Diagnostic labs keep telling us the same thing: someone spends half the morning mixing PCR reagents, sharing them out and adding extracted samples, and one slip contaminates the lot. I want an enclosed benchtop robot that does this setup. It needs four pipetting channels side by side, working in standard 96-well ware (wells 9 mm apart, footprint 127.76 x 85.48 mm). Doses run from 5 to 900 µL, adjustable in steps of at most 3% of the smallest one. One load is six deep-well plates, two racks of 0.2 ml PCR tubes, four racks of 96 tips and at least 16 reagent tubes of 2 ml, kept at 4 to 8 °C in a room of 15 to 30 °C. Labs will use filter tips 58 and 96 mm long, with a 5.2 mm mouth; seating one takes up to 30 N.

Aerosol has to stay inside: air that leaves must be filtered, and labs treat the work space with UV between runs. Opening it must stop both motion and UV. A tip mustn't drip on other people's samples as it travels, and used tips must come out without passing over clean ware. Nothing the operator opens or pulls should need more than 30 N.

The bench place is 1,000 mm wide and 850 deep, under a shelf at 900, with half a metre of free bench on the right. The bench takes 110 kg. Supply is 220 V, 50 Hz, from a 10 A outlet. Think 300 a year at a middle price. We're a small instrument maker, used to sheet metal and machined parts; there's no money for moulds or press dies, and two fitters with hand tools build each one.

---

**Nine millimetres between tips**

The wells are 9 mm apart, but the smallest stepper I would trust with a dosing piston is 20 mm square. Four in a row don't fit. Piston pumps standing elsewhere, joined to the tips by hoses, would solve the width, but the air in each hose softens a 5 µL dose. So each channel keeps its own piston directly above its tip, and the channels reach in alternately: two from the left wall of the head, two from the right. Neighbours on one wall are then 18 mm apart. Shifting each body 2 mm outward makes that 22 mm, which passes 21 mm wide spines with 1 mm between them.

I leave the pitch fixed. A spreading mechanism would let all four enter the reagent tubes together, but there is no width for it. The tubes stand at 18 mm, so the channels enter them in pairs.

The piston's diameter follows from both ends of the dose range. At 5 mm it moves 19.6 µL per millimetre. A 1 mm lead screw on a 200-step motor gives 0.005 x 19.6 = 0.098 µL a step, or 2% of 5 µL. An 8 mm piston would give 0.25 µL, or 5%, and fail. A 4 mm piston needs 72 mm of stroke for 900 µL and makes the head taller. I draw 51.5 mm, which is 1,011 µL, and add 4 mm of blow-out. In a further 5.5 mm the same slide pushes a rod whose shoe strips the tip, so ejection needs no motor of its own.

The stainless cone starts at 3.4 mm diameter. In a 5.2 mm mouth it finds a tip that is up to 0.9 mm off. It unscrews when worn.

**Reaching the deck from the back wall**

Reagents go on the left, ware in the middle and the bin on the right. A bridge on two side rails would be stiff, but the right rail would cross the opening through which the bin must leave, and its two ends would have to be driven together. I put one beam across the back instead, on two posts, with an arm reaching forward from it. The front and both sides stay open.

The price is flexibility. With all four cones pressing at 30 N, 120 N acts 94 mm beside the arm's middle. The arm is a 20 x 100 mm aluminium bar; over 407 mm it twists 0.00076 rad, which moves the cones, 278 mm lower, by 0.21 mm. Play between stand, holder, tray and tip adds 0.15 + 0.1 + 0.1 = 0.35 mm. That makes 0.56 of the 0.9 mm sideways; the rest is for the give of carriages and head walls, and for positioning. Fore and aft, two stays tie the post tops to the hood's walls, which are stiff in that direction. The same load also tips the arm that way; this still has to be summed, as the 0.9 mm covers both directions together.

X and Y use 15 mm profile rails and lead screws of 20 mm lead; each channel has a 9 mm rail and 180 mm of travel. A raised 96 mm tip ends at 303 mm above the bench, 18 mm over the tips standing in their racks. A small dish swings into that gap while the head travels, 3 mm under the long tips, and catches drips.

**Loading and emptying**

The rear row of plates lies 446 mm behind the door's face, too far to reach in under the head. The ware therefore stands on a platform that pulls out 270 mm on four carriages. Four cones pressing on the front tips put 120 N on it 212 mm ahead of the front carriages, so the rear pair holds down 120 x 212 / 116 = 219 N, little for rails rated at 11.4 kN. Plates sit in nests of 128.4 x 86.2 mm with a chamfered edge. Tips stand higher, on a sheet stand.

The door is a tinted 8 mm polycarbonate pane with an aluminium rail, about 3 kg. Level, it needs 5 N m to hold it. Two 70 N gas springs would do that with 140 x 56 mm = 7.8 N m, but if one failed, the other's 3.9 N m would let the door drop on the hands below. One alone needs 5 N m / 56 mm = 89 N, so I fit two of 100 N. They pass dead centre 12 degrees from shut, so they also pull it closed. The 11 N to spare must also cover lost gas, so the hold of one spring alone is to be tested.

Used tips fall through a stainless inlet into a loose bin. It slides to the rear and leaves by a hatch in the right wall, never over the platform.

**Cold tubes and dirty air**

Twenty tubes stand in an aluminium drawer on a cold bed. Two Peltier modules pump the heat into a finned sink below the deck. A compressor would cool harder, but it brings weight and vibration for a 40 ml load. Foam lies under, behind and beside the bed, and a gutter leads condensate to a pan in the warm exhaust.

Blowing filtered air in would protect the ware but push aerosol out at the door. I do the reverse: a roof fan drives cabin air out through a HEPA panel, and room air enters through a mat at the back. Two UV lamps hang beside the filter. Reed switches on door and hatch lie in series and hold in the relay for motors and lamps. One stuck contact would leave UV and motors on with the door up, so door and hatch each need a second switch, and a safety relay that compares the two circuits. A 200 W supply makes 24 V for everything inside, far below what the outlet gives.

**Building 300 a year**

Without moulds or dies, the shell is laser-cut and bent: a 1.2 mm steel tub and a 1 mm hood, welded and powder coated. That asks for one bend radius in most pieces, reliefs at corners and holes clear of the bends. The datum for everything is a plain 8 mm aluminium plate. It weighs 856 x 714 x 8 mm x 2.7 g/cm³ = 13 kg; 12 mm would add over 6 kg and use up most of my mass margin. Posts, beam and arm are sawn bar, with the rail faces milled. Platform, spines and cylinder blocks are milled, so inside corners are rounded. Cones and barrels are turned, and pistons are ground because they run in an O-ring. Plastic trim is routed from sheet. Rails, motors, sensors, gas springs, hinges, filter, lamps, screen and supply are bought.

The fitters wire the welded base first, then screw on the plate with its posts and sink. Cooler, platform and tip inlet follow, then beam and arm. The channels are leak-tested on the bench before the head is built round them. Partition and boards go in, the hood comes down over it all with its filter, lamps and front, and the back and door close it. Positions are taught and doses calibrated by weighing.

**Check against the brief**

- Bench place: met, at about 879 x 736 x 792 mm over handle, sockets and screw heads, in 1,000 x 850 x 900 mm. That leaves 121 mm of width for the plugs. With its handle turned, the open hatch stands out 440 mm, within the free half metre.
- Mass: about 100 kg by estimate against 110; to be weighed.
- Four channels at 9 mm: met. Only two enter the reagent tubes at a time, which costs run time.
- Doses: range met, 1,011 µL for 900; step met, 0.098 µL against 3% of 5 = 0.15 µL. Accuracy at 5 µL is to be tested.
- Load: met, with six deep-well nests, two PCR holders, four tip racks and 20 tubes.
- Reagents at 4 to 8 °C in a 30 °C room: to be tested.
- Tip pickup and ejection: to be tested. The shoe moves the tip only 4.5 mm along its 7 mm seat.
- Drips: the dish covers travel; to be tested with ethanol.
- Filtered exhaust and UV: provided; leakage and dose to be tested.
- Stop on opening: missed. Door and hatch both break the relay circuit, but one stuck contact defeats it, and a channel cut off in motion may sink.
- Used tips taken out clear of clean ware: met, by the hatch; the bin stands 14 mm to the right of the platform and leaves to the right. On its way to the bin the head does pass over other plates, with the dish under the tips. Whether the need bars that too must be asked of the buyer; if so, the layout must change.
- Hand force: estimates are 24 N for the platform, 24 N for the door (200 x 15 / 330 = 9 N of it from the springs, and (200 x 56 - 5,000) / 330 = 19 N plus their friction to pull it shut) and 18 N for the reagent drawer; to be tested.
- Supply: met, with about 1.2 A at 220 V from the 10 A outlet.
- Middle price, 300 a year: not costed; parts prices and the two fitters' hours are to be worked out before release.

Three weaknesses remain. The Z screws don't lock themselves, so with the power off only the motors' detent torque holds the channels up. Opening the door cuts that power as hands reach in below. A channel weighs about 0.35 kg, and 3.4 N x 6 mm / 2π = 3.3 N mm is some half of the usual detent torque, a twentieth of the motor's 120 N mm. So it should stay up, which is to be tested. One cut off in motion may sink onto a hand, with 3.4 N and the force of its fall. That stays open: brakes or lifting springs for the channels aren't in the model yet, and have to be worked out before release. Liquid level is sensed by pressure alone, so finding it in each kind of ware is to be tested. And the open door stands about 325 mm out in front, above the operator's hands.

Open points, not yet in the model that follows:

- second switches and safety relay. To be worked out are how the relay cuts motors and lamps while screen and boards stay on, where it fits behind the partition, and how the second circuit runs from door and hatch.
- brakes or lifting springs for the channels. To be worked out are their force and where they fit in the head.

Both hold up the release.

design.py (build123d, millimetres) builds the pieces and their assembly, and ends with product, the parts list, where each made piece names the folder of its shop programs. Its other words: bodies: what moves as one, the first standing still; joins: how the copies of a body hold; joints: a tree, each at 0 in the pose drawn; stops: copies that meet at the end of a range; loops: pins that close a linkage; couples: gears, screws, belts and cables; followers: pushed along until they touch; springs: their two ends; order: each copy with the way it comes from, and how far; show: about six seconds of the product at work; limbs: a latch, tab or flap that bends as part of its piece; yearly: how many are made in a year; spec: the ratings, loads, sizes and flows of such a product; harnesses: wires and cables with their ends, holds and runs, cut to length. Part 1 of 4:

FILE: design.py
from contextlib import contextmanager
from math import acos, asin, atan2, cos, degrees, dist, radians, sin, sqrt, tan

from build123d import *


# ---- Cabinet: x from the middle, y from the door's face, z from the bench
HALF, DEPTH, BOTTOM, TOP = 430, 733, 46.8, 792
SKIN, HOOD_T, TUB_T, ROOF_R, FACE_Y, FLANGE = 1.5, 1, 1.2, 12, 2, 22
INNER = HALF - 2  # half width of what lies between the walls
DECK, PLATE_T = 126, 8
FLOOR, UNDER, REAR = BOTTOM + TUB_T, DECK - PLATE_T, DEPTH - SKIN
FOOT_X, BEARER_Y = 378, (85, 680)
BEARER_HALF, BEARER_W, BEARER_WALL, BEARER_SCREWS = 395, 40, 2, (-300, -100, 100, 300)
FRAME_Y, FRAME_BACK, BROW_Z, BROW_R, FASCIA_Z = 10, 16, 744, 10, 460
WINDOW, SCREEN, DOORWAY = (-395, 65, 505, 712), (128, 375, 521, 706), (-400, 400, 133, 452)
STRIP_L, STRIP_H, STRIP_Z = 800, 8, 478
STRIP_LEAD = (STRIP_L / 2 - 8, STRIP_Z)
BUTTON = (369, 82)
BUTTON_STROKE, BUTTON_FORCE = 3, 4  # the switch's travel and rated operating force in N
RECESS_HALF, RECESS_Z, SILL = 200, 95, 117
GRIP_W, GRIP_PITCH, GRIP_TOP, GRIP_LIP, GRIP_BACK = 120, 134, 128, 3, 20.5  # finger room behind the door's rail
PORT_Z, INLET_Y, USB_Y, SERIAL_Y = 88, 602, 560, 528
PORTS = [(INLET_Y, 47.5, 27.5), (USB_Y, 15, 17), (SERIAL_Y, 26, 13)]
PORT_SCREWS = [(504, PORT_Z), (638, PORT_Z)]
HOOD_SCREWS = [(s * 416, y) for s in (-1, 1) for y in (130, 400, 690)]
FRAME_SCREWS = [(s * 414, z) for s in (-1, 1) for z in (240, 470, 700)] + [(x, 774) for x in (-300, 0, 300)]
SILL_SCREWS = [(x, DECK - PLATE_T / 2) for x in (-380, -240, 240, 380)]
BACK_SCREWS = [(s * 416, z) for s in (-1, 1) for z in (180, 450, 730)] + [(x, 778) for x in (-150, 150)]
# ---- Door and hatch
PANE_T, PANE_Z, PANE_TOP, PANE_SEAT, RAIL_H = 8, 136, 457.5, 2.3, 18
PIVOT, HINGE_X, HINGE_W = (4, 454), (-337, 0, 337), 70
LEAF_HOLES, JAMB_HOLES = [(-26, -13), (26, -13)], [(-26, 34), (26, 34)]  # from the pivot
RAIL_SCREWS = [(s * x, PANE_T / 2) for s in (-1, 1) for x in (GRIP_PITCH / 2, 230, 390)]
STRUT_X, STRUT_TOP, STRUT_FOOT, STRUT_L, BALL_RISE = 386, (30, 404), (72, 206), 265, 9
STRUT_SHUT = dist(STRUT_TOP, STRUT_FOOT)
LUG_SCREWS, LUG_T, FOOT_SCREWS = (-11, 11), 4, (-9, 9)
DOOR_MAGNET, CATCHES = (414, 160), [(-310, 123.5), (310, 123.5)]
HATCH, HATCH_R, HATCH_GAP, HATCH_T = (194, 580, 265, 703), 26, 1.5, 1.5
HATCH_PIVOT, HATCH_HINGE_Z, JAMB_T, REBATE = (420, 596), (340, 630), 5, 2.5
LATCH, LATCH_SCREWS, CAM_GRIP, CAM_T = (237, 529), (-60, -92), HOOD_T + JAMB_T, 3
LATCH_LOCK, CAM_MAGNET, REED_Y = -80, -45, 180  # along the handle; magnet on the cam and its reed switch
# ---- Air and UV
VENT_Y, VENT_PITCH, FILTER = 225, 76, (520, 210, 22)
CEILING = TOP - HOOD_T
FILTER_Z, PLENUM_H, LEDGE = CEILING - 4 - FILTER[2], 18, 6
FAN, FAN_T, FAN_PITCH = 120, 25, 105
JOIST_X, JOIST_Y, JOIST_L, NUT_X = FILTER[0] / 2 + 0.2, 310, 500, 272
PLENUM_Y, LAMP_Y = (VENT_Y - 70, VENT_Y + 70), (80, 395)
# ---- Deck
RAIL_H15, CARRIAGE_L, BUMPER_D, BUMPER_OFF = 28, 61.4, 10, 13.5
TABLE, TABLE_T, TABLE_OUT = (-208, 208, 92, 500), 12, 270
TABLE_Z = DECK + RAIL_H15
TABLE_TOP = TABLE_Z + TABLE_T
TRACK_X, TRACK_Y, TRACK_L, TRUCK_Y = (-150, 150), 263, 470, (340, 456)
ROWS, COLUMNS, TIP_X = (146, 246, 346, 446), (2, 137), -136
SBS, NEST, NEST_DEEP, LEAD_IN, PITCH = (127.76, 85.48), (128.4, 86.2), 4, 1, 9  # ANSI/SLAS 1 and 4
SBS_FLANGE, PCR_H, PCR_STRIP_X = 7.62, 20, COLUMNS[1] + 5.5 * PITCH
PCR_MOUTH, PCR_CONE, PCR_RELIEF = 5.8, 17, (3.2, 12)  # tube 0.2 hole: the cone bears, the tip hangs free
PCR_TAPER = 2 * tan(radians(PCR_CONE / 2))
STAND_W, STAND_TOP, HOLDER_H, HOLDER_EDGE, HOLDER_LEAD = 138, 260, 16, 2, 1.2
STAND_SCREWS, APRON_SCREWS, APRON_T, PULL = (-185, -87), (-10, 50, 190), 3, (20, 205)
CHUTE, CHUTE_TOP, CHUTE_T = (218, 368, 90, 280), 234, 1
CHUTE_SCREWS = [(x, y) for x in (CHUTE[0] - 10, CHUTE[1] + 10) for y in (120, 260)]
COLD, COLD_TOP = (-391, -243, 91, 600), 242
COLD_SCREWS = [(x, y) for x in (COLD[0] - 10, COLD[1] + 10) for y in (170, 540)]
COOLER, BED_Z, BED_T, BED_HALF, BED_WALL, GUTTER, DRAIN_Y = (-291, 290), 166, 10, 32, 18, 4, 120
DRAIN = (COOLER[0], COOLER[1] + DRAIN_Y)
RACK_Z, RACK_H, RACK_ENDS, RACK_OUT, TUBE_DEEP = BED_Z + BED_T, 38, (-200, 130), 240, 31
RACK_TOP, BED_TOP, BED_ENDS = RACK_Z + RACK_H, RACK_Z + BED_WALL, (RACK_ENDS[0] + 4, RACK_ENDS[1] + 8)
BAY_MOUTH, BAY_TOP, BAY_ROOF, SHOULDER = 231, 234, 6, BED_TOP - 0.3  # 48 over the tubes' floor, for screw-cap tubes
BAY_SCREWS, HOOK_SCREWS = [(x, y) for x in (-28, 28) for y in (-180, -110, 110)], [(0, 106), (0, 120)]
FAN_WAY, TRAY_SCREWS, CUT_OUT = (-64, 64, -64, 142), [(x, y) for x in (-73, 73) for y in (-40, 118)], (-24.5, -45)
TUBES = [(x, 2 * PITCH * k - 144) for x in (-11, 11) for k in range(10)]
SINK_SCREWS, STACK_SCREWS = [(x, y) for x in (-42, 42) for y in (-68, 68)], [(-6, -50), (6, 50)]
FRONT_SCREWS, FRONT_T, FRONT_GAP = [(0, RACK_Z + 8), (0, RACK_TOP - 8)], 3, 10
# ---- Gantry
BEAM_HALF, BEAM_Y, BEAM_T, BEAM_Z, BEAM_H, POST = 335, 620, 30, 556, 100, (50, 40)
BEAM_TOP, BEAM_LOW, POST_X = BEAM_Z + BEAM_H / 2, BEAM_Z - BEAM_H / 2, BEAM_HALF + POST[0] / 2
BEAM_BOLTS = [(BEAM_Y + 17, BEAM_Z + v) for v in (-18, 18)]
POST_BOLTS = (-14, 14)
POST_Y, LOCK_Z, LOCK_T, LOCK_HOLES, LOCK_Y = BEAM_Y + POST[1] / 2, 390, 3, (28, 36), (50, 74)  # transport lock
HEAD_X, HEAD_Y = COLUMNS[1] + PITCH / 2, ROWS[3] - 2 * PITCH  # over the rear right plate
X_ENDS, Y_ENDS, XY_LEAD = (-305, 255), (125, 467), 20  # 3 to 5 beyond the outermost wells and the tip inlet
X_RAIL_Z, X_RAIL_L, X_TRUCK = (BEAM_Z - 32, BEAM_Z + 32), 630, 22
Y_RAIL_Y, Y_RAIL_L, Y_TRUCK = 340, 420, 45
SADDLE_T, ARM_X, ARM_T, ARM_FRONT = 12, 84, 20, 100
SADDLE_Y = BEAM_Y - RAIL_H15 - SADDLE_T
SCREW_DROP, SCREW_BACK = 30, 10  # lead screws: under their beam, behind its rail face
X_DRIVE, Y_DRIVE = (288, 12, -312), (548, 60, 160)  # motor face, nut arm from the head, tail bracket
X_SENSOR, Y_SENSOR = (290, BEAM_Z - 10), (523, BEAM_Z + 22)
CHAIN_R, CHAIN_H, CHAIN_REACH, CHAIN_HOLES = 38, 15, 49, (-4, 4)
CHAIN_X, CHAIN_Y = ARM_X + ARM_T / 2, BEAM_Y + BEAM_T / 2
X_CHAIN, Y_CHAIN = (20, 65, 60), (290, 33, 4.5)  # fixed end, lower run, bracket from the head
# ---- Head: x and y from the middle of the row of cones
WALL_X, WALL_T, HEAD_LOW, HEAD_HIGH, LID_T = 48, 8, 345, 622, 6
HEAD_LEFT, HEAD_RIGHT, HEAD_FRONT, HEAD_REAR, COVER_TOP = -88, WALL_X + WALL_T, -62, 84, 690
HEAD_TOP = HEAD_HIGH + LID_T
WALL_SCREWS = [(s * (WALL_X + WALL_T / 2), y) for s in (-1, 1) for y in (-32, 72)]
COVER_RIGHT, COVER_LEFT = [(-35, 380), (-35, 440)], [(y, HEAD_LOW - LID_T / 2) for y in (-20, 60)]
HEAD_BOARD, HEAD_BOARD_AT, HEAD_BOARD_HOLES = (134, 140), (16, 540), (122, 100)
HEAD_SOCKETS = (4, -32, 46, -54.5)  # of the four channels, along the board's top
DRIP_X, DRIP_Z, DRIP_SWING, CAMERA, LIGHTS = -72, 294, 60, (-72, -42), (-16, 585)
DRIP_T, DRIP_DEEP, HUB_D, HUB_H, HUB_PINS = 6, 4.5, 18, 38.5, [(-6, 0), (6, 0)]
# ---- Channel: x from its cone toward its wall, y toward its free side
CONE_Z, CONE_D, CONE_TAPER, TIP_SEAT, TIP_FALL = 392, 4.75, 0.07, 7, 113  # tip cone 200; the robot's tips of both lengths have this collar
CONE_NECK, CONE_FLANGE, CONE_L, CONE_THREAD, FINE = 20, 23, 28, 6, 0.5
BARREL_D, BARREL_BORE, BARREL_Z, BARREL_L, SPIGOT_D = 8, 5.4, CONE_Z + CONE_FLANGE, 69.6, 7
PISTON_D, PISTON_L, DRAW, BLOW, EJECT, PISTON_LEAD = 5, 82, 51.5, 4, 5.5, 1  # 19.6 uL a mm, 1011 uL in all
BLOCK_Z, BLOCK_H, SPINE_X, SPINE_T, SPINE_W, SHIFT = 481, 20, 30.5, 7.5, 21, 2
SPRING_L, SPRING_FREE, SPRING_D, SPRING_WIRE = 16, 24, 5.6, 0.5
ROD, ROD_D, ROD_HEAD, SHOE_Z, SHOE_H, SHOE_SOLE = (9.5, -4.5), 4, (6.5, 1.5), CONE_Z + TIP_SEAT + 1, 12, 5
ROD_TOP = BLOCK_Z + BLOCK_H / 2 + SPRING_L + ROD_HEAD[1]
ROD_L = ROD_TOP - SHOE_Z - SHOE_SOLE
SLIDE_Z, SLIDE_H, SHELF_T = ROD_TOP + BLOW, 12, 6
SHELF_Z = SLIDE_Z + SLIDE_H + DRAW
PUMP, Z_SCREW, SENSOR_X, KEEPER = (18, SHIFT), (25, 24), 14, (6.3, 1.2)
PUMP_SCREWS, SLIDE_SENSOR = [(PUMP[0], SHIFT + v) for v in (-7, 7)], (7.5, SLIDE_Z + 10)
RISER, LOOP_END, SENSOR_LEAD = (41, 42), (11, 38), (11, 17)  # where wires pass head top and motor plate
LEAD_TAPE = (SPINE_X + 1, SHIFT + SPINE_W / 2 + 1)  # on the spine's edge
Z_TRUCK, Z_TRUCK_L, Z_RAIL_Z, Z_RAIL_L, Z_TRAVEL, Z_LEAD = 555, 39.9, 464, 230, 180, 6  # a short tip's end passes the nests' floor by 1
X_SCREW_L, Y_SCREW_L, Z_SCREW_L, PISTON_SCREW_L = 605, 395, 240, 88
# Each channel rises and doses on its own, but none spreads from the 9 mm pitch: they enter reagent tubes in pairs
# Pressure alone finds the liquid's level and a missing tip, with no capacitive sensing
# y of the cone, wall (1 right, -1 left), hand; block, slide and motor plate are turned over for the other hand
CHANNELS = [(-0.5 * PITCH, 1, -1), (1.5 * PITCH, 1, 1), (-1.5 * PITCH, -1, 1), (0.5 * PITCH, -1, -1)]
# ---- Electrics behind the partition
WALL_Y = BEAM_Y + POST[1]
PARTITION_Z, SUPPLY_AT, SUPPLY_HOLES = (160, 370, 590), (-270, 360), (50, 150)
MAIN_BOARD, MAIN_BOARD_AT, MAIN_BOARD_HOLES = (170, 130), (100, 330), (160, 90)
MAINS_X, BASE_X, PORTS_X, GANTRY_X, MOTOR_X, RISE_Y = -320, 80, 150, 110, 300, 716  # where the cables run
BASE_GROMMETS, WALL_GROMMETS = [(x, RISE_Y) for x in (MAINS_X, BASE_X, PORTS_X)], [(GANTRY_X, BEAM_TOP + 8), (MOTOR_X, 390)]
EARTH_STUD, CABLE_WAY, TIE_OFF = (-350, 565), FLOOR + 17, 6
HOOD_STUD, PANEL_STUD = (-416, 250), (-370, 250)
WALL_TIES = [(MAINS_X, 180, 90), (-190, 215, 0), (-50, 215, 0), (BASE_X, 190, 90), (PORTS_X, 190, 90), (70, 450, 90), (GANTRY_X, 550, 90),
             (130, 450, 90), (NUT_X, 720, 90)]  # place and heading of the cable
TUB_TIES = [(MAINS_X, 620, 90), (-382, 385, 90), (-140, 500, 0), (BASE_X, 610, 90), (PORTS_X, 610, 90), (-140, 550, 0), (250, 360, 120),
            (404, 140, 90)]
JOIST_TIES, CLEAT_TIES, POST_TIE, ARM_TIES = (515, 435, 355, 108), (690, 505, 290), 425, (545, 435, Y_CHAIN[0] + 32)

UP, DOWN, LEFT, RIGHT, FRONT, BACK = (0, 0, 1), (0, 0, -1), (-1, 0, 0), (1, 0, 0), (0, -1, 0), (0, 1, 0)
CUT, ORIGIN = Mode.SUBTRACT, [(0, 0)]


# ---- Patterns and features
def grid(a, b, at=(0, 0)):
    return [(at[0] + i * a / 2, at[1] + j * b / 2) for i in (-1, 1) for j in (-1, 1)]


def row(pitch, count, at=0):
    return [at + pitch * (k - (count - 1) / 2) for k in range(count)]


def on_x(x, points):
    return [(x, a, b) for a, b in points]


def on_y(y, points):
    return [(a, y, b) for a, b in points]


def on_z(z, points, at=(0, 0)):
    return [(a + at[0], b + at[1], z) for a, b in points]


def facing(point, way, x_dir=None):
    return Plane(origin=point, x_dir=x_dir, z_dir=way).location


def rail_screws(length, at, pitch=60):
    """Every second hole of a profile rail, counted from both ends."""
    holes = row(pitch, int((length - 12) // pitch) + 1, at)
    return [v for k, v in enumerate(holes) if min(k, len(holes) - 1 - k) % 2 == 0]


def bumpers(ends, offset):
    return [end + offset + s * (CARRIAGE_L + BUMPER_D) / 2 for end, s in zip(ends, (-1, 1))]


def on_head(channel, point):
    y, side, hand = channel
    return side * point[0], y + side * hand * point[1]


def block(x0, x1, y0, y1, z0, z1, mode=Mode.ADD):
    with Locations(((x0 + x1) / 2, (y0 + y1) / 2, (z0 + z1) / 2)):
        Box(abs(x1 - x0), abs(y1 - y0), abs(z1 - z0), mode=mode)


def drill(points, out, d, depth, mode=CUT):
    with Locations(*[facing(p, out) for p in points]):
        Cylinder(d / 2, depth, align=(Align.CENTER, Align.CENTER, Align.MAX), mode=mode)


def boss(d, z0, z1, points=ORIGIN, mode=Mode.ADD):
    drill(on_z(z1, points), UP, d, z1 - z0, mode)


def bore(d, z0, z1, points=ORIGIN):
    boss(d, z0, z1, points, CUT)


def blind_hole(point, out, d, depth):
    """A hole that ends in the drill's point."""
    drill([point], out, d, depth)
    with Locations(facing(point, out) * Pos(Z=-depth - 0.15 * d)):
        Cone(0, d / 2, 0.3 * d, mode=CUT)


def countersink(points, out, depth):
    with Locations(*[facing(p, out) for p in points]):
        CounterSinkHole(2.25, 4.5, depth, 90)  # ISO 10642 M4


def rect(a0, a1, b0, b1, r=0, grow=0):
    w, h = a1 - a0 + 2 * grow, b1 - b0 + 2 * grow
    with BuildSketch() as sketch, Locations(((a0 + a1) / 2, (b0 + b1) / 2)):
        RectangleRounded(w, h, r) if r else Rectangle(w, h)
    return sketch.sketch


def pads(w, h, r, points=ORIGIN):
    with BuildSketch() as sketch, Locations(*points):
        RectangleRounded(w, h, r)
    return sketch.sketch


def slots(length, width, points=ORIGIN, angle=0):
    with BuildSketch() as sketch, Locations(*points):
        SlotOverall(length, width, rotation=angle)
    return sketch.sketch


def tie_slots(ties):
    with BuildSketch() as sketch, Locations(*[Pos(a, b) * Rot(Z=angle) for a, b, angle in ties]), Locations((0, -4), (0, 4)):
        SlotOverall(7, 3)
    return sketch.sketch


def layer(sketch, axis, a, b, mode=Mode.ADD):
    """Extrudes a sketch from a to b along x (drawn in y, z), y (drawn in x, z) or z."""
    plane, way = {"x": (Plane.YZ.offset(a), RIGHT), "y": (Plane.XZ.offset(-a), BACK), "z": (Plane.XY.offset(a), UP)}[axis]
    extrude(plane * sketch, b - a, dir=way, mode=mode)


def fold(path, t, axis, a, b, radii=None):
    """Bent sheet: the metal lies left of a right-angled path; inside radii are one thickness unless given."""
    points = [Vector(p) for p in path]
    ways = [(q - p).normalized() for p, q in zip(points, points[1:])]
    normals = [Vector()] + [Vector(-w.Y, w.X) * t for w in ways] + [Vector()]
    other = [p + m + n for p, m, n in zip(points, normals, normals[1:])]
    bends = [(r, u.cross(v).Z > 0) for r, u, v in zip(radii or [t] * len(ways), ways, ways[1:])]
    with BuildSketch() as section:
        Polygon(*points, *other[::-1], align=None)
        for corners, outside in ((points, True), (other, False)):
            for corner, (r, left) in zip(corners[1:], bends):
                fillet(section.vertices().sort_by_distance(corner)[0], r + t * (left == outside))
    layer(section.sketch, axis, a, b)


def turned(profile):
    """Revolves (diameter, z) corners about z."""
    with BuildSketch(Plane.XZ) as section:
        Polygon(*[(d / 2, z) for d, z in profile], align=None)
    revolve(section.sketch, Axis.Z)


def hexagon(flats, z0, z1, mode=Mode.ADD):
    with BuildSketch() as sketch:
        RegularPolygon(flats / 2, 6, major_radius=False)
    layer(sketch.sketch, "z", z0, z1, mode)


def recess_outline(grow):
    with BuildSketch() as sketch:
        wide, low = RECESS_HALF + grow, RECESS_Z - grow
        Polygon((-wide, SILL), (12 - wide, low), (wide - 12, low), (wide, SILL), align=None)
        fillet(sketch.vertices().group_by(Axis.Y)[0], 14 + grow)
    return sketch.sketch


DECK_SCREWS = [(x, y) for x in BEARER_SCREWS for y in BEARER_Y]
WELLS = [(x, y) for x in row(PITCH, 12) for y in row(PITCH, 8)]
NESTS = [(x, y) for x in COLUMNS for y in ROWS]
TRUCK_SCREWS = [p for x in TRACK_X for y in TRUCK_Y for p in grid(26, 26, (x, y))]
TRACK_SCREWS = [(x, y) for x in TRACK_X for y in rail_screws(TRACK_L, TRACK_Y)]
TRACK_BUMPERS = [(x + BUMPER_OFF, TRUCK_Y[0] - TABLE_OUT - (CARRIAGE_L + BUMPER_D) / 2) for x in TRACK_X]
CATCH_SCREWS = [(x, TABLE[3] + 8) for x in (-13, 13)]
STRUT_SCREWS = [(s * (STRUT_X + 8), STRUT_FOOT[0] + v) for s in (-1, 1) for v in FOOT_SCREWS]
PANE_SCREWS = ([(x + u, PIVOT[1] + v) for x in HINGE_X for u, v in LEAF_HOLES]
               + [(s * (STRUT_X - BALL_RISE - 20), STRUT_TOP[1] + v) for s in (-1, 1) for v in LUG_SCREWS])
JAMB_SCREWS = [(x + u, PIVOT[1] + v) for x in HINGE_X for u, v in JAMB_HOLES]
SCREEN_SCREWS = [(x, z) for x in (SCREEN[0] - 20, SCREEN[1] + 20) for z in (SCREEN[2] + 20, SCREEN[3] - 30)]
X_RAIL_SCREWS = [(x, z) for z in X_RAIL_Z for x in rail_screws(X_RAIL_L, 0)]
Y_RAIL_SCREWS = [(y, BEAM_Z) for y in rail_screws(Y_RAIL_L, Y_RAIL_Y)]
X_BUMPERS = [(x, X_RAIL_Z[1] - BUMPER_OFF) for x in bumpers(X_ENDS, X_TRUCK)]
Y_BUMPERS = [(y, BEAM_Z - BUMPER_OFF) for y in bumpers(Y_ENDS, Y_TRUCK)]
SADDLE_SCREWS = [p for z in X_RAIL_Z for p in grid(26, 26, (X_TRUCK, z))]
ARM_BOLTS = [(ARM_X + ARM_T / 2, z) for z in row(35, 3, BEAM_Z)]
NUT_ARM_Z = row(16, 2, BEAM_LOW - SCREW_DROP)
BRACKET_HOLES = [(-6, 16), (6, 16)]  # across the screw, so that a key passes it, and along it from the motor's face
DRIP_PINS = [(DRIP_X + 16.5 * sin(a), 16.5 * cos(a)) for s in (-1, 1) for a in [s * (radians(DRIP_SWING / 2) + asin(3 / 16.5))]]
DRIP_HOME = (DRIP_X - 20.5 * sin(radians(DRIP_SWING / 2)), 20.5 * cos(radians(DRIP_SWING / 2)))  # over the parked stop arm


def z_rails(side):
    return [on_head(c, (0, SHIFT))[1] for c in CHANNELS if c[1] == side]


def z_rail_screws(side):
    return [(y, z) for y in z_rails(side) for z in rail_screws(Z_RAIL_L, Z_RAIL_Z, 20)]


def z_stops(side):
    """An M4 head between two rails catches the corners of both carriages."""
    reach = Z_TRUCK_L / 2 + sqrt(3.5**2 - 1)
    return [(side * PITCH / 2, z) for z in (Z_TRUCK + reach, Z_TRUCK - Z_TRAVEL - reach)]


# ---- Cabinet pieces
def make_tub():
    with BuildPart() as p:
        fold([(-HALF, DECK - 1), (-HALF, BOTTOM), (HALF, BOTTOM), (HALF, DECK - 1)], TUB_T, "y", 8, DEPTH - 6, [8, 8])
        fold([(FACE_Y, SILL), (FACE_Y, BOTTOM), (DEPTH, BOTTOM), (DEPTH, DECK - 1)], TUB_T, "x", 12 - HALF, HALF - 12)
        for s in (-1, 1):  # the walls run on to meet at the corners
            block(s * HALF, s * (HALF - TUB_T), FACE_Y + TUB_T + 0.4, DEPTH - TUB_T - 0.4, BOTTOM + 12, DECK - 1)
        for y, top in ((FACE_Y, SILL), (DEPTH - TUB_T, DECK - 1)):
            layer(rect(-HALF, HALF, BOTTOM + 5, top, 6), "y", y, y + TUB_T)
            block(-HALF, HALF, y, y + TUB_T, top - 10, top)
        layer(recess_outline(0), "y", 0, 5, CUT)
        drill(on_y(FACE_Y, [BUTTON]), FRONT, 22.2, TUB_T)
        for y, w, h in PORTS:
            layer(pads(w, h, 1, [(y, PORT_Z)]), "x", -HALF, TUB_T - HALF, CUT)
        drill(on_x(-HALF, PORT_SCREWS), LEFT, 4.2, TUB_T)
        vents = [(x, y) for x in row(10, 9, COOLER[0]) for y in (150, 480)]
        layer(slots(48, 6, vents, 90), "z", BOTTOM, FLOOR, CUT)
        layer(tie_slots(TUB_TIES), "z", BOTTOM, FLOOR, CUT)
        layer(Pos(*COOLER) * rect(*FAN_WAY, 6), "z", BOTTOM, FLOOR, CUT)
        drill(on_z(FLOOR, TRAY_SCREWS, COOLER), UP, 5.4, TUB_T)
        bore(4, BOTTOM, FLOOR, [EARTH_STUD])
        bore(11, BOTTOM, FLOOR, DECK_SCREWS)
        bore(13.5, BOTTOM, FLOOR, [(s * FOOT_X, y) for s in (-1, 1) for y in BEARER_Y])
    return p.part


def make_fan_tray():  # comes out downward with fan and drain pan, and bares the heat sink
    with BuildPart() as p:
        layer(rect(*FAN_WAY, 6, 16), "z", -SKIN, 0)
        layer(slots(48, 6, [(x, y) for x in row(10, 9) for y in row(54, 2)], 90), "z", -SKIN, 0, CUT)
        bore(4.5, -SKIN, 0, grid(FAN_PITCH, FAN_PITCH) + TRAY_SCREWS)
    return p.part


def make_inlet_roof():  # seam welded to the tub's wall, it leads spills past the mains terminals
    with BuildPart() as p:
        fold([(30, -10), (30, 22), (-30, 22), (-30, -10)], SKIN, "x", 0, 55)
    return p.part


def make_bearer():
    height = UNDER - FLOOR
    with BuildPart() as p:
        layer(rect(-BEARER_W / 2, BEARER_W / 2, 0, height, 2 * BEARER_WALL), "x", -BEARER_HALF, BEARER_HALF)
        layer(rect(-BEARER_W / 2, BEARER_W / 2, 0, height, BEARER_WALL, -BEARER_WALL), "x", -BEARER_HALF, BEARER_HALF, CUT)
        bore(13, 0, BEARER_WALL, [(-FOOT_X, 0), (FOOT_X, 0)])
        bore(5.5, height - BEARER_WALL, height, [(x, 0) for x in BEARER_SCREWS])
        bore(10, 0, BEARER_WALL, [(x, 0) for x in BEARER_SCREWS])  # for screw and key
        drill([(x, BEARER_W / 2, CABLE_WAY - FLOOR) for x, _ in BASE_GROMMETS], BACK, 16, BEARER_W)
    return p.part


def make_base_plate():
    with BuildPart() as p:
        layer(rect(-INNER, INNER, FRAME_BACK, DEPTH - 3, 2), "z", UNDER, DECK)
        layer(rect(COOLER[0] - 66, COOLER[0] + 30, COOLER[1] - 60, COOLER[1] + 60, 5), "z", UNDER, DECK, CUT)
        layer(rect(-RECESS_HALF - 5.5, RECESS_HALF + 5.5, 0, GRIP_BACK + 4, 3.5), "z", UNDER, DECK, CUT)
        bore(4, UNDER, DECK, HOOD_SCREWS + TRACK_SCREWS + TRACK_BUMPERS + CATCH_SCREWS + STRUT_SCREWS + CHUTE_SCREWS + COLD_SCREWS)
        bore(5, UNDER, DECK, DECK_SCREWS)
        bore(9, UNDER, DECK, [(s * POST_X + u, POST_Y) for s in (-1, 1) for u in POST_BOLTS])
        bore(16, UNDER, DECK, BASE_GROMMETS)
        drill(on_z(DECK, SINK_SCREWS, COOLER), UP, 4.5, PLATE_T)
        drill(on_z(DECK, [(0, DRAIN_Y)], COOLER), UP, 11, PLATE_T)
        drill(on_y(FRAME_BACK, SILL_SCREWS), FRONT, 4, 10)
    return p.part


def make_hood():
    lip = HALF - FLANGE
    with BuildPart() as p:
        fold([(lip, DECK), (HALF, DECK), (HALF, TOP), (-HALF, TOP), (-HALF, DECK), (-lip, DECK)], HOOD_T, "y", FRAME_BACK, REAR,
             [HOOD_T, ROOF_R - HOOD_T, ROOF_R - HOOD_T, HOOD_T])
        for y in (FRAME_BACK, REAR - 4):  # bend reliefs
            block(-392, 392, y, y + 4, CEILING, TOP, CUT)
        block(-HALF, HALF, REAR - 4, REAR, 163, 752, CUT)
        fold([(REAR, TOP - 25), (REAR, TOP), (FRAME_BACK, TOP), (FRAME_BACK, TOP - 25)], HOOD_T, "x", -390, 390)
        fold([(HALF, REAR - 10), (HALF, REAR), (lip, REAR)], HOOD_T, "z", 165, 750)
        fold([(-lip, REAR), (-HALF, REAR), (-HALF, REAR - 10)], HOOD_T, "z", 165, 750)
        for s in (-1, 1):  # the walls cover the edges of frame and fascia
            block(s * HALF, s * (HALF - HOOD_T), FACE_Y + 2, FRAME_BACK, DECK + 4, BROW_Z - 0.5)
        layer(rect(*HATCH, HATCH_R), "x", HALF - HOOD_T, HALF, CUT)
        layer(slots(176, 10, [(x, VENT_Y) for x in row(VENT_PITCH, 7)], 90), "z", CEILING, TOP, CUT)
        bore(5, DECK, DECK + HOOD_T, HOOD_SCREWS)
        drill(on_y(FRAME_BACK, FRAME_SCREWS[6:]), FRONT, 5, HOOD_T)
        drill(on_y(REAR, BACK_SCREWS), BACK, 5.4, HOOD_T)
        drill(on_y(REAR, [HOOD_STUD]), BACK, 4, HOOD_T)
    return p.part


def make_cleat():  # spot welded inside the wall
    with BuildPart() as p:
        fold([(-20.5, 0), (0, 0), (0, 22)], SKIN, "z", -260, 260)
        drill([(x + HOOD_T - HALF, 0, z - FRAME_SCREWS[4][1]) for x, z in FRAME_SCREWS[3:6]], FRONT, 5, SKIN)
    return p.part


def make_stay():  # spot welded inside the wall, which so braces the top of a post
    reach = HALF - HOOD_T - POST_X
    with BuildPart() as p:
        fold([(-reach - POST[0] / 2, 0), (0, 0), (0, 40)], SKIN, "y", -18, 18)
        layer(slots(7, 4.5, [(u - reach, 0) for u in POST_BOLTS], 90), "z", 0, SKIN, CUT)
    return p.part


def make_reed_angle():  # spot welded inside the wall
    with BuildPart() as p:
        fold([(0, -20), (0, 0), (-26, 0)], SKIN, "z", -16, 16)
    return p.part


def make_back_panel():
    with BuildPart() as p:
        layer(rect(-HALF, HALF, DECK, TOP, ROOF_R), "z", 0, SKIN)
        layer(slots(60, 4, [(x, z) for x in row(70, 8) for z in (290, 302, 314, 440, 452, 464)]), "z", 0, SKIN, CUT)
        bore(5, 0, SKIN, BACK_SCREWS)
        bore(4, 0, SKIN, [PANEL_STUD])
    return p.part


def make_front_frame():
    thick = FRAME_BACK - FRAME_Y
    with BuildPart() as p:
        with BuildSketch():
            add(rect(-INNER, INNER, 112, TOP - 11, 2))
            for opening in (rect(*WINDOW, 3), rect(*SCREEN, 3, 1), rect(*DOORWAY, 3), rect(-RECESS_HALF - 6, RECESS_HALF + 6, 100, UNDER, 3),
                            rect(4 - RECESS_HALF, RECESS_HALF - 4, 100, GRIP_TOP, 3), pads(HINGE_W + 2, 12, 1, [(x, PIVOT[1] - 1) for x in HINGE_X])):
                add(opening, mode=CUT)
        extrude(amount=thick)
        bore(4, 0, thick, FRAME_SCREWS + JAMB_SCREWS + SCREEN_SCREWS)
        bore(8, 0, thick, [STRIP_LEAD])
        bore(8.1, 0, thick, CATCHES)
        countersink(on_z(thick, SILL_SCREWS), UP, thick)
    return p.part


def make_brow():
    with BuildPart() as p:
        block(-HALF, HALF, FACE_Y, FRAME_BACK, BROW_Z, TOP)
        fillet(p.edges().filter_by(Axis.Y).group_by(Axis.Z)[-1], ROOF_R)
        layer(rect(FACE_Y, 40, BROW_Z - 20, TOP, BROW_R), "x", -HALF, HALF, Mode.INTERSECT)
        layer(rect(-HALF, HALF, BROW_Z, TOP - 10.5), "y", FRAME_Y, FRAME_BACK, CUT)  # rebate for the frame
    return p.part


def make_fascia():
    with BuildPart() as p:
        with BuildSketch():
            add(rect(-INNER, INNER, FASCIA_Z, BROW_Z - 0.5, 1))
            add(rect(*SCREEN, 3.5, 0.5), mode=CUT)
            add(slots(STRIP_L + 0.6, STRIP_H + 0.6, [(0, STRIP_Z)]), mode=CUT)
        extrude(amount=FRAME_Y - FACE_Y)
    return p.part


def make_door_pane():
    with BuildPart() as p:
        with BuildSketch():
            add(rect(-INNER, INNER, PANE_Z, PANE_TOP, 1))
            add(pads(42, 18, 3.5, [(x, PANE_TOP) for x in HINGE_X]), mode=CUT)
        extrude(amount=PANE_T)
        bore(4.5, 0, PANE_T, PANE_SCREWS)
        bore(9, PANE_T - PANE_SEAT, PANE_T, PANE_SCREWS)  # flat seats, since a cone would craze the pane
        drill(on_y(PANE_Z, RAIL_SCREWS), FRONT, 3, 14)
        bore(10.1, 0, 3, [DOOR_MAGNET])
    return p.part


def make_door_rail():
    with BuildPart() as p:
        block(-INNER, INNER, 0, PANE_T, 0, RAIL_H)
        for x in row(GRIP_PITCH, 3):  # hollows that leave a lip for the fingers
            layer(rect(x - GRIP_W / 2, x + GRIP_W / 2, GRIP_LIP, GRIP_BACK, 2.5), "z", 0, GRIP_TOP - PANE_Z + RAIL_H, CUT)
        bore(3.4, 0, RAIL_H, RAIL_SCREWS)
        bore(6, 0, 4, RAIL_SCREWS)
        for x, z in CATCHES:
            blind_hole((x, PANE_T, z - PANE_Z + RAIL_H), BACK, 8.1, 3)
    return p.part


def make_door_gasket():  # soft open-cell foam against dust and light; the cabin draws its air through the back
    with BuildPart() as p:
        layer(rect(*DOORWAY[:3], PIVOT[1] - 18, 2, 5), "z", 0, 3)
        layer(rect(*DOORWAY, 3, 0.5), "z", 0, 3, CUT)
    return p.part


def make_pull_recess():
    floor, sill = (FACE_Y + TUB_T - y for y in (GRIP_BACK, FRAME_BACK))
    with BuildPart() as p:
        layer(recess_outline(-0.1), "z", 0, TUB_T)
        layer(recess_outline(4), "z", floor - 3, 0)
        block(-RECESS_HALF - 4, RECESS_HALF + 4, SILL, DOORWAY[2], floor - 3, sill)  # shuts the finger room behind the frame
        layer(recess_outline(-2.2), "z", floor, TUB_T, CUT)
        layer(rect(2.2 - RECESS_HALF, RECESS_HALF - 2.2, SILL - 3, GRIP_TOP, 3) & rect(-HALF, HALF, SILL, GRIP_TOP), "z", floor, 0, CUT)
    return p.part


def make_door_lug():
    with BuildPart() as p:
        reach = STRUT_TOP[0] - PANE_T
        fold([(-28, 0), (0, 0), (0, reach + 9)], LUG_T, "z", -16, 16)
        drill([(-20, 0, v) for v in LUG_SCREWS], FRONT, 4, LUG_T)
        drill([(0, reach, 0)], RIGHT, 6.5, LUG_T)
    return p.part


def make_strut_foot():
    with BuildPart() as p:
        rise = STRUT_FOOT[1] - DECK
        fold([(-3, rise + 10), (-3, 0), (24, 0)], 3, "y", -15, 15)
        bore(4.5, 0, 3, [(8 + BALL_RISE, v) for v in FOOT_SCREWS])
        drill([(0, 0, rise)], RIGHT, 6.5, 3)
    return p.part


def make_hatch():
    with BuildPart() as p:
        layer(rect(*HATCH, HATCH_R - HATCH_GAP, -HATCH_GAP), "z", 0, HATCH_T)
        bore(16.3, 0, HATCH_T, [LATCH])
        bore(3.4, 0, HATCH_T, [(LATCH[0], LATCH[1] + v) for v in LATCH_SCREWS])
    return p.part


def make_hatch_frame():
    with BuildPart() as p:
        layer(rect(*HATCH, HATCH_R + 8, 8), "z", 0, JAMB_T)
        layer(rect(*HATCH, HATCH_R), "z", JAMB_T - REBATE, JAMB_T, CUT)
        layer(rect(*HATCH, HATCH_R - 8, -8), "z", 0, JAMB_T, CUT)
    return p.part


def make_hatch_gasket():
    with BuildPart() as p:
        layer(rect(*HATCH, HATCH_R - 2, -2), "z", 0, 3)
        layer(rect(*HATCH, HATCH_R - 8, -8), "z", 0, 3, CUT)
    return p.part


def make_port_plate():  # an insulating bezel; the earthed tub behind it carries the sockets
    with BuildPart() as p:
        with BuildSketch():
            add(rect(498, 644, PORT_Z - 19, PORT_Z + 19, 4))
            for y, w, h in PORTS:
                add(pads(w, h + 1.6, 1, [(y, PORT_Z)]), mode=CUT)  # clears the barbs
        extrude(amount=SKIN)
        bore(3.4, 0, SKIN, PORT_SCREWS)
    return p.part


def make_partition():
    with BuildPart() as p:
        edge = BEAM_HALF + POST[0] + 10
        fold([(-20, 763), (0, 763), (0, DECK + 1)], SKIN, "x", 5 - BEAM_HALF, BEAM_HALF - 5)  # the stays pass its ends
        block(-edge, edge, 0, SKIN, DECK + 1, 757)
        drill([(s * POST_X, 0, z) for s in (-1, 1) for z in PARTITION_Z] + on_y(0, grid(*SUPPLY_HOLES, SUPPLY_AT)), FRONT, 4.5, SKIN)
        drill(on_y(0, grid(*MAIN_BOARD_HOLES, MAIN_BOARD_AT)), FRONT, 4.2, SKIN)
        drill(on_y(0, WALL_GROMMETS), FRONT, 16, SKIN)
        layer(tie_slots(WALL_TIES), "y", 0, SKIN, CUT)
    return p.part


def make_joist():  # spot welded under the roof, the same for both sides
    drop, along = CEILING - FILTER_Z, {abs(y - JOIST_Y) for y in PLENUM_Y + LAMP_Y}
    with BuildPart() as p:
        fold([(38, drop), (0, drop), (0, 0), (22, 0)], SKIN, "y", -JOIST_L / 2, JOIST_L / 2)
        bore(5.4, 0, SKIN, [(NUT_X - JOIST_X, s * y) for y in along for s in (-1, 1)])
        layer(tie_slots([(NUT_X - JOIST_X, y - JOIST_Y, 90) for y in JOIST_TIES]), "z", 0, SKIN, CUT)
    return p.part


def make_plenum():  # its ledges carry the filter's frame, and set the squeeze of both gaskets
    a, b = FILTER[0] / 2 - LEDGE + SKIN, FILTER[1] / 2 + 0.2 + SKIN
    with BuildPart() as p:
        fold([(-a - 26, -SKIN), (-a, -SKIN), (-a, -PLENUM_H), (a, -PLENUM_H), (a, -SKIN), (a + 26, -SKIN)], SKIN, "y", 4 - b, b - 4)
        fold([(-b, 12), (-b, -PLENUM_H), (b, -PLENUM_H), (b, 12)], SKIN, "x", 4 - a, a - 4)
        bore(FAN - 4, -PLENUM_H, 0)
        bore(5.4, -PLENUM_H, 0, grid(FAN_PITCH, FAN_PITCH))
        bore(5, -SKIN, 0, [(s * NUT_X, y - VENT_Y) for s in (-1, 1) for y in PLENUM_Y])
    return p.part


def make_filter_gasket(thick=6, inset=1):
    with BuildPart() as p:
        layer(pads(FILTER[0] - 2 * inset, FILTER[1] - 2, 2), "z", 0, thick)
        layer(pads(FILTER[0] - 2 * inset - 22, FILTER[1] - 24, 2), "z", 0, thick, CUT)
    return p.part


def make_plenum_gasket():  # closed-cell foam, the plenum's airtight wall, squeezed by a third
    return make_filter_gasket(25, LEDGE)


# ---- Cooler pieces: x and y from the middle of the heat sink
def make_heat_sink():
    with BuildPart() as p:
        block(-49.5, 49.5, -80, 80, -8, 0)
        for x in row(12, 9):
            block(x - 1.5, x + 1.5, -80, 80, -34, -8)
        bore(4, -8, 0, SINK_SCREWS + STACK_SCREWS)
        bore(3, -6.5, 0, [CUT_OUT])
    return p.part


def make_cold_riser():
    with BuildPart() as p:
        block(-20, 20, -56, 56, UNDER + 4, BED_Z)
        bore(5.5, UNDER + 4, BED_Z, STACK_SCREWS)
        blind_hole((-20, 0, DECK + 10), LEFT, 3.1, 12)
    return p.part


def make_cold_bed():
    with BuildPart() as p:
        block(-BED_HALF, BED_HALF, *BED_ENDS, BED_Z, BED_TOP)
        layer(rect(-24.2, 24.2, RACK_ENDS[0] - 5, RACK_ENDS[1], 5.5), "z", RACK_Z, BED_TOP, CUT)
        with BuildSketch(mode=Mode.PRIVATE) as gutter:  # under the holder's edges, all round to the drain
            add(rect(-24.2, 24.2, BED_ENDS[0] + 3, DRAIN_Y + 5, 3))
            add(rect(-18, 18, BED_ENDS[0] + 9, DRAIN_Y - 4.5, 3), mode=CUT)
        layer(gutter.sketch, "z", RACK_Z - GUTTER, RACK_Z, CUT)
        bore(4.5, BED_Z, RACK_Z, STACK_SCREWS)
        bore(9.5, RACK_Z - 5.3, RACK_Z, STACK_SCREWS)
        bore(8.1, BED_Z, RACK_Z, [(0, DRAIN_Y)])
        drill(on_z(BED_TOP, BAY_SCREWS), UP, 3, 10)
        drill([(0, BED_ENDS[1], RACK_Z + 9)], BACK, 10.1, 8)
    return p.part


def make_cold_lid():  # a wipeable roof over the tubes; its walls hold the drawer's shoulders down
    top = BAY_TOP + BAY_ROOF
    with BuildPart() as p:
        block(-BED_HALF, BED_HALF, *BED_ENDS, BED_TOP, top)
        layer(rect(-19.5, 19.5, RACK_ENDS[0] - 5, RACK_ENDS[1] + 1, 6.5), "z", BED_TOP, BAY_TOP, CUT)
        bore(10, BAY_TOP, top, TUBES)
        bore(3.4, BED_TOP, top, BAY_SCREWS)
        bore(6, BED_TOP + 18, top, BAY_SCREWS)
    return p.part


def make_reagent_holder():  # tube 2 hole
    with BuildPart() as p:
        for half, top in ((24, SHOULDER), (19, RACK_TOP)):
            layer(rect(-half, half, RACK_ENDS[0] + FRONT_GAP, RACK_ENDS[1], 6), "z", RACK_Z, top)
        drill(on_z(RACK_TOP, TUBES), UP, 11.2, TUBE_DEEP)
        drill(on_z(RACK_TOP, HOOK_SCREWS), UP, 3, 9)
        drill(on_y(RACK_ENDS[0] + FRONT_GAP, FRONT_SCREWS), FRONT, 4, 12)
        blind_hole((0, RACK_ENDS[1], RACK_Z + 9), BACK, 10.1, 3.3)
    return p.part


def make_drawer_hook():  # its barb meets the cover; with the tab pressed down, the drawer comes right out
    barb = COLD[2] + SKIN - COOLER[1] + RACK_OUT
    with BuildPart() as p:
        with BuildSketch(Plane.YZ) as side:
            Polygon((barb - 16, 7), (100, 7), (100, 0), (126, 0), (126, 10), (barb + 22, 10), (barb + 4, 19.5), (barb, 19.5), (barb, 10),
                    (barb - 16, 10), align=None)
            fillet([side.vertices().sort_by_distance(corner)[0] for corner in ((100, 7), (barb + 22, 10), (barb, 10))], 2.5)
        extrude(amount=4, both=True)
        bore(3.4, 0, 10, HOOK_SCREWS)
    return p.part


def make_reagent_front():
    with BuildPart() as p:
        y = RACK_ENDS[0]
        fold([(y, 140), (y, COLD_TOP), (y - 24, COLD_TOP), (y - 24, COLD_TOP - 16)], FRONT_T, "x", -73, COLD[1] - COOLER[0])  # finger lip
        drill(on_y(y, FRONT_SCREWS), BACK, 4.5, FRONT_T)
    return p.part


def foam_outline(left=-45):
    return rect(left, 45, RACK_ENDS[0] + 5, RACK_ENDS[1] + 28, 2)


def make_floor_foam():  # it also shuts the deck's window against the sink's warm air
    with BuildPart() as p:
        layer(foam_outline(-76), "z", 0, 20)
        block(-20, 20, -56, 56, 0, 20, CUT)
        block(-33, 0, -10, 10, 0, 20, CUT)
        bore(20, 0, 20, [(0, DRAIN_Y)] + SINK_SCREWS)
    return p.part


def make_wall_foam():
    with BuildPart() as p:
        layer(foam_outline(), "z", 0, 20)
        layer(rect(-BED_HALF, BED_HALF, *BED_ENDS, grow=0.2), "z", 0, 20, CUT)
    return p.part


def make_drain_pan():  # the sink's warm air dries it
    with BuildPart() as p:
        layer(pads(120, 38, 7), "z", 0, 16)
        layer(pads(116, 34, 5), "z", 2, 16, CUT)
    return p.part


def hat(x0, x1, y0, y1, top, t=SKIN):
    """A cover with two feet on the base plate and its front folded down."""
    foot = DECK + t
    fold([(x1 + 16, foot), (x1, foot), (x1, top), (x0, top), (x0, foot), (x0 - 16, foot)], t, "y", y0 + 4, y1)
    fold([(y0 + 10, top), (y0, top), (y0, DECK + 1)], t, "x", x0 + 4, x1 - 4)
    block(x0, x1, y0, y0 + t, DECK + 1, top - 4)


def make_cold_cover():
    with BuildPart() as p:
        hat(*COLD, COLD_TOP)
        fold([(COLD[3] + 4, DECK + 1), (COLD[3] + 4, COLD_TOP), (COLD[3] - 10, COLD_TOP)], SKIN, "x", COLD[0] + 4, COLD[1] - 4)
        layer(rect(COOLER[0] - 26, COOLER[0] + 26, RACK_Z - 2, BAY_MOUTH, 2), "y", COLD[2], COLD[2] + SKIN, CUT)
        drill(on_z(COLD_TOP, TUBES, COOLER), UP, 10, SKIN)
        bore(4.5, DECK, DECK + SKIN, COLD_SCREWS)
    return p.part


def make_drain_tube():
    return make_ring(8, 7, RACK_Z - GUTTER - BOTTOM - 20)


# ---- Platform pieces
def make_platform():
    middle = TABLE_Z + TABLE_T / 2
    with BuildPart() as p:
        block(*TABLE, TABLE_Z, TABLE_TOP)
        layer(pads(*NEST, 1.5, NESTS), "z", TABLE_TOP - NEST_DEEP, TABLE_TOP, CUT)  # SBS nest
        chamfer([e for w in p.faces().sort_by(Axis.Z)[-1].inner_wires() for e in w.edges()], LEAD_IN)
        bore(9, TABLE_TOP - NEST_DEEP, TABLE_TOP, [c for n in NESTS for c in grid(NEST[0] - 4, NEST[1] - 4, n)])
        bore(4.5, TABLE_Z, TABLE_TOP, TRUCK_SCREWS)
        bore(8, TABLE_Z + 3.5, TABLE_TOP, TRUCK_SCREWS)
        drill([(x, TABLE[2], middle) for x in STAND_SCREWS + APRON_SCREWS], FRONT, 4, 10)
        drill([(x, TABLE[3], middle) for x in STAND_SCREWS], BACK, 4, 10)
        blind_hole((0, TABLE[3], middle), BACK, 10.1, 3.3)
    return p.part


def make_catch_block():
    with BuildPart() as p:
        block(-20, 20, 0, 16, 0, 43)
        bore(4.5, 0, 43, [(x, y - TABLE[3]) for x, y in CATCH_SCREWS])
        drill([(0, 0, RAIL_H15 + TABLE_T / 2)], FRONT, 10.1, 3.3)
    return p.part


def make_tip_stand():
    a, y0, y1 = STAND_W / 2, TABLE[2] - SKIN, TABLE[3] + SKIN
    with BuildPart() as p:
        fold([(a, TABLE_TOP), (a, STAND_TOP), (-a, STAND_TOP), (-a, TABLE_TOP)], SKIN, "y", y0 + 4, y1 - 4)
        fold([(y1, TABLE_Z), (y1, STAND_TOP), (y0, STAND_TOP), (y0, TABLE_Z - 10)], SKIN, "x", 4 - a, a - 4)
        block(-a, a, y0, TABLE[2], TABLE_Z - 10, STAND_TOP - 4)
        layer(pads(116, 78, 3, [(0, y) for y in ROWS]), "z", STAND_TOP - SKIN, STAND_TOP, CUT)
        drill([(x - TIP_X, y0, TABLE_Z + TABLE_T / 2) for x in STAND_SCREWS], FRONT, 4.5, y1 - y0)
    return p.part

def make_apron():
    with BuildPart() as p:
        layer(rect(TIP_X + STAND_W / 2 + 0.5, TABLE[1], TABLE_Z - 10, PULL[1] + 10, 2), "z", 0, APRON_T)
        bore(4.5, 0, APRON_T, [(x, TABLE_Z + TABLE_T / 2) for x in APRON_SCREWS])
        bore(3.4, 0, APRON_T, [(x, PULL[1]) for x in row(36, 2, PULL[0])])
    return p.part


def make_platform_pull():
    with BuildPart() as p:
        block(-27, 27, -22, 0, -4, 4)
        fillet(p.edges().filter_by(Axis.Z).group_by(Axis.Y)[0], 10)
        layer(slots(26, 12, [(0, -12)]), "z", 1, 4, CUT)  # finger dish
        drill([(x, 0, 0) for x in row(36, 2)], BACK, 3, 8)
    return p.part


def make_tip_holder():  # SBS footprint
    with BuildPart() as p:
        layer(pads(*SBS, 4), "z", 0, HOLDER_H)
        chamfer(p.edges().group_by(Axis.Z)[-1], HOLDER_EDGE)
        layer(pads(115.7, 77.7, 4), "z", -3, 0)
        chamfer(p.edges().group_by(Axis.Z)[0], HOLDER_LEAD)
        layer(pads(109, 73, 4.5), "z", -3, HOLDER_H, CUT)
        layer(pads(114, 78, 4.5), "z", HOLDER_H - 3, HOLDER_H, CUT)
    return p.part


def make_tip_tray():  # tip hole 200
    with BuildPart() as p:
        layer(pads(113.8, 77.8, 4.5), "z", 0, 3)
        bore(5.8, 0, 3, WELLS)
    return p.part


def make_pcr_holder():  # SBS footprint, wells 96, for 0.2 ml strips and plates
    with BuildPart() as p:
        layer(pads(*SBS, 3), "z", 0, SBS_FLANGE)
        with BuildSketch(Plane.XY.offset(SBS_FLANGE)) as top:
            Rectangle(110, 74)  # inside a plate's skirt
            chamfer(top.vertices().group_by(Axis.X)[0].sort_by(Axis.Y)[-1], 4)  # marks A1
        extrude(amount=PCR_H - SBS_FLANGE)
        drill(on_z(PCR_H, WELLS), UP, *PCR_RELIEF)
        seat = (PCR_MOUTH - PCR_RELIEF[0]) / PCR_TAPER
        with Locations(*on_z(PCR_H - seat / 2, WELLS)):
            Cone(PCR_RELIEF[0] / 2, PCR_MOUTH / 2, seat, mode=CUT)
    return p.part


def make_tip_inlet():
    with BuildPart() as p:
        hat(*CHUTE, CHUTE_TOP, CHUTE_T)
        layer(rect(CHUTE[0] + 12, 300, 0, 250, 6), "z", 185, CHUTE_TOP, CUT)
        bore(4.5, DECK, DECK + CHUTE_T, CHUTE_SCREWS)
    return p.part


# ---- Gantry pieces
def make_post():
    with BuildPart() as p:
        block(-POST[0] / 2, POST[0] / 2, BEAM_Y, WALL_Y, DECK, BEAM_TOP)
        drill(on_x(POST[0] / 2, BEAM_BOLTS), RIGHT, 9, POST[0])
        drill([(u, POST_Y, DECK) for u in POST_BOLTS], DOWN, 8, 23)
        drill([(u, POST_Y, BEAM_TOP) for u in POST_BOLTS], UP, 4, 10)
        drill(on_y(BEAM_Y, grid(*LOCK_HOLES, (0, LOCK_Z))), FRONT, 4, 10)
        drill([(0, WALL_Y, z) for z in PARTITION_Z], BACK, 4, 10)
    return p.part


def make_transport_lock():
    """It is parked on the right post. Turned over, with two of its screws in the head's wall, it holds the gantry at its rear right stops."""
    wall, holes = X_ENDS[1] + HEAD_RIGHT - POST_X, [(Y_ENDS[1] + y - BEAM_Y, 0) for y in LOCK_Y]
    with BuildPart() as p:
        fold([(POST[0] / 2, 0), (wall, 0), (wall, holes[0][0] - 10)], LOCK_T, "z", -30, 30)
        drill(on_y(0, grid(*LOCK_HOLES)), BACK, 5, LOCK_T)
        layer(slots(7, 5, holes), "x", wall, wall + LOCK_T, CUT)
    return p.part


def bracket_screws(drive, line):
    """Along and across a beam's underside: the screws of its motor and tail brackets."""
    return [(end - w, line + u) for end in drive[::2] for u, w in BRACKET_HOLES]


def make_x_beam():
    with BuildPart() as p:
        block(-BEAM_HALF, BEAM_HALF, BEAM_Y, BEAM_Y + BEAM_T, BEAM_LOW, BEAM_TOP)
        drill(on_y(BEAM_Y, X_RAIL_SCREWS + X_BUMPERS), FRONT, 4, 10)
        drill(on_y(BEAM_Y, [X_SENSOR]), FRONT, 3, 8)
        drill(on_x(BEAM_HALF, BEAM_BOLTS), RIGHT, 8, 26)
        drill(on_x(-BEAM_HALF, BEAM_BOLTS), LEFT, 8, 26)
        drill(on_z(BEAM_LOW, bracket_screws(X_DRIVE, BEAM_Y + SCREW_BACK)), DOWN, 4, 10)
        drill([(X_CHAIN[0] + 10, CHAIN_Y + v, BEAM_TOP) for v in CHAIN_HOLES], UP, 3, 9)
    return p.part


def make_saddle():
    with BuildPart() as p:
        with BuildSketch() as outline:
            add(rect(-10, ARM_X + ARM_T, BEAM_LOW - 6, HEAD_TOP))
            add(rect(-10, 26, NUT_ARM_Z[0] - 8, BEAM_LOW))
            fillet(outline.vertices().sort_by_distance((26, BEAM_LOW))[0], 8)
        extrude(amount=SADDLE_T)
        bore(4.5, 0, SADDLE_T, SADDLE_SCREWS + [(X_DRIVE[1] + 4, z) for z in NUT_ARM_Z])
        bore(6.6, 0, SADDLE_T, ARM_BOLTS)
        drill([(x, HEAD_TOP, SADDLE_T / 2) for x in row(20, 2, X_CHAIN[2])], BACK, 4, 10)
    return p.part


def make_y_arm():
    with BuildPart() as p:
        block(ARM_X, ARM_X + ARM_T, ARM_FRONT, SADDLE_Y, BEAM_LOW, BEAM_TOP)
        drill(on_x(ARM_X, Y_RAIL_SCREWS + Y_BUMPERS), LEFT, 4, 10)
        drill(on_x(ARM_X, [Y_SENSOR]), LEFT, 3, 8)
        drill(on_y(SADDLE_Y, ARM_BOLTS), BACK, 6, 18)
        drill([(x, y, BEAM_LOW) for y, x in bracket_screws(Y_DRIVE, ARM_X + SCREW_BACK)], DOWN, 4, 10)
        drill([(CHAIN_X + v, Y_CHAIN[0] + 10, BEAM_TOP) for v in CHAIN_HOLES], UP, 3, 9)
    return p.part


def make_motor_bracket():  # NEMA 17; the screw runs along z
    with BuildPart() as p:
        fold([(-21, 0), (SCREW_DROP, 0), (SCREW_DROP, 24)], 3, "x", -21, 21)
        drill(on_y(SCREW_DROP, BRACKET_HOLES), BACK, 4.5, 3)
        bore(22.3, 0, 3)
        bore(3.4, 0, 3, grid(31, 31))
    return p.part


def make_tail_bracket():
    with BuildPart() as p:
        fold([(-12, -3), (SCREW_DROP, -3), (SCREW_DROP, 22)], 3, "x", -13, 13)
        drill(on_y(SCREW_DROP, BRACKET_HOLES), BACK, 4.5, 3)
        bore(10, -3, 0)
    return p.part


def make_nut_arm():
    reach = RAIL_H15 + SCREW_BACK
    with BuildPart() as p:
        block(-reach, 13, -13, 13, 0, 8)
        bore(10.5, 0, 8)
        bore(3, 0, 8, [(-8, 0), (8, 0)])
        drill([(-reach, y, 4) for y in row(16, 2)], LEFT, 4, 15)
    return p.part
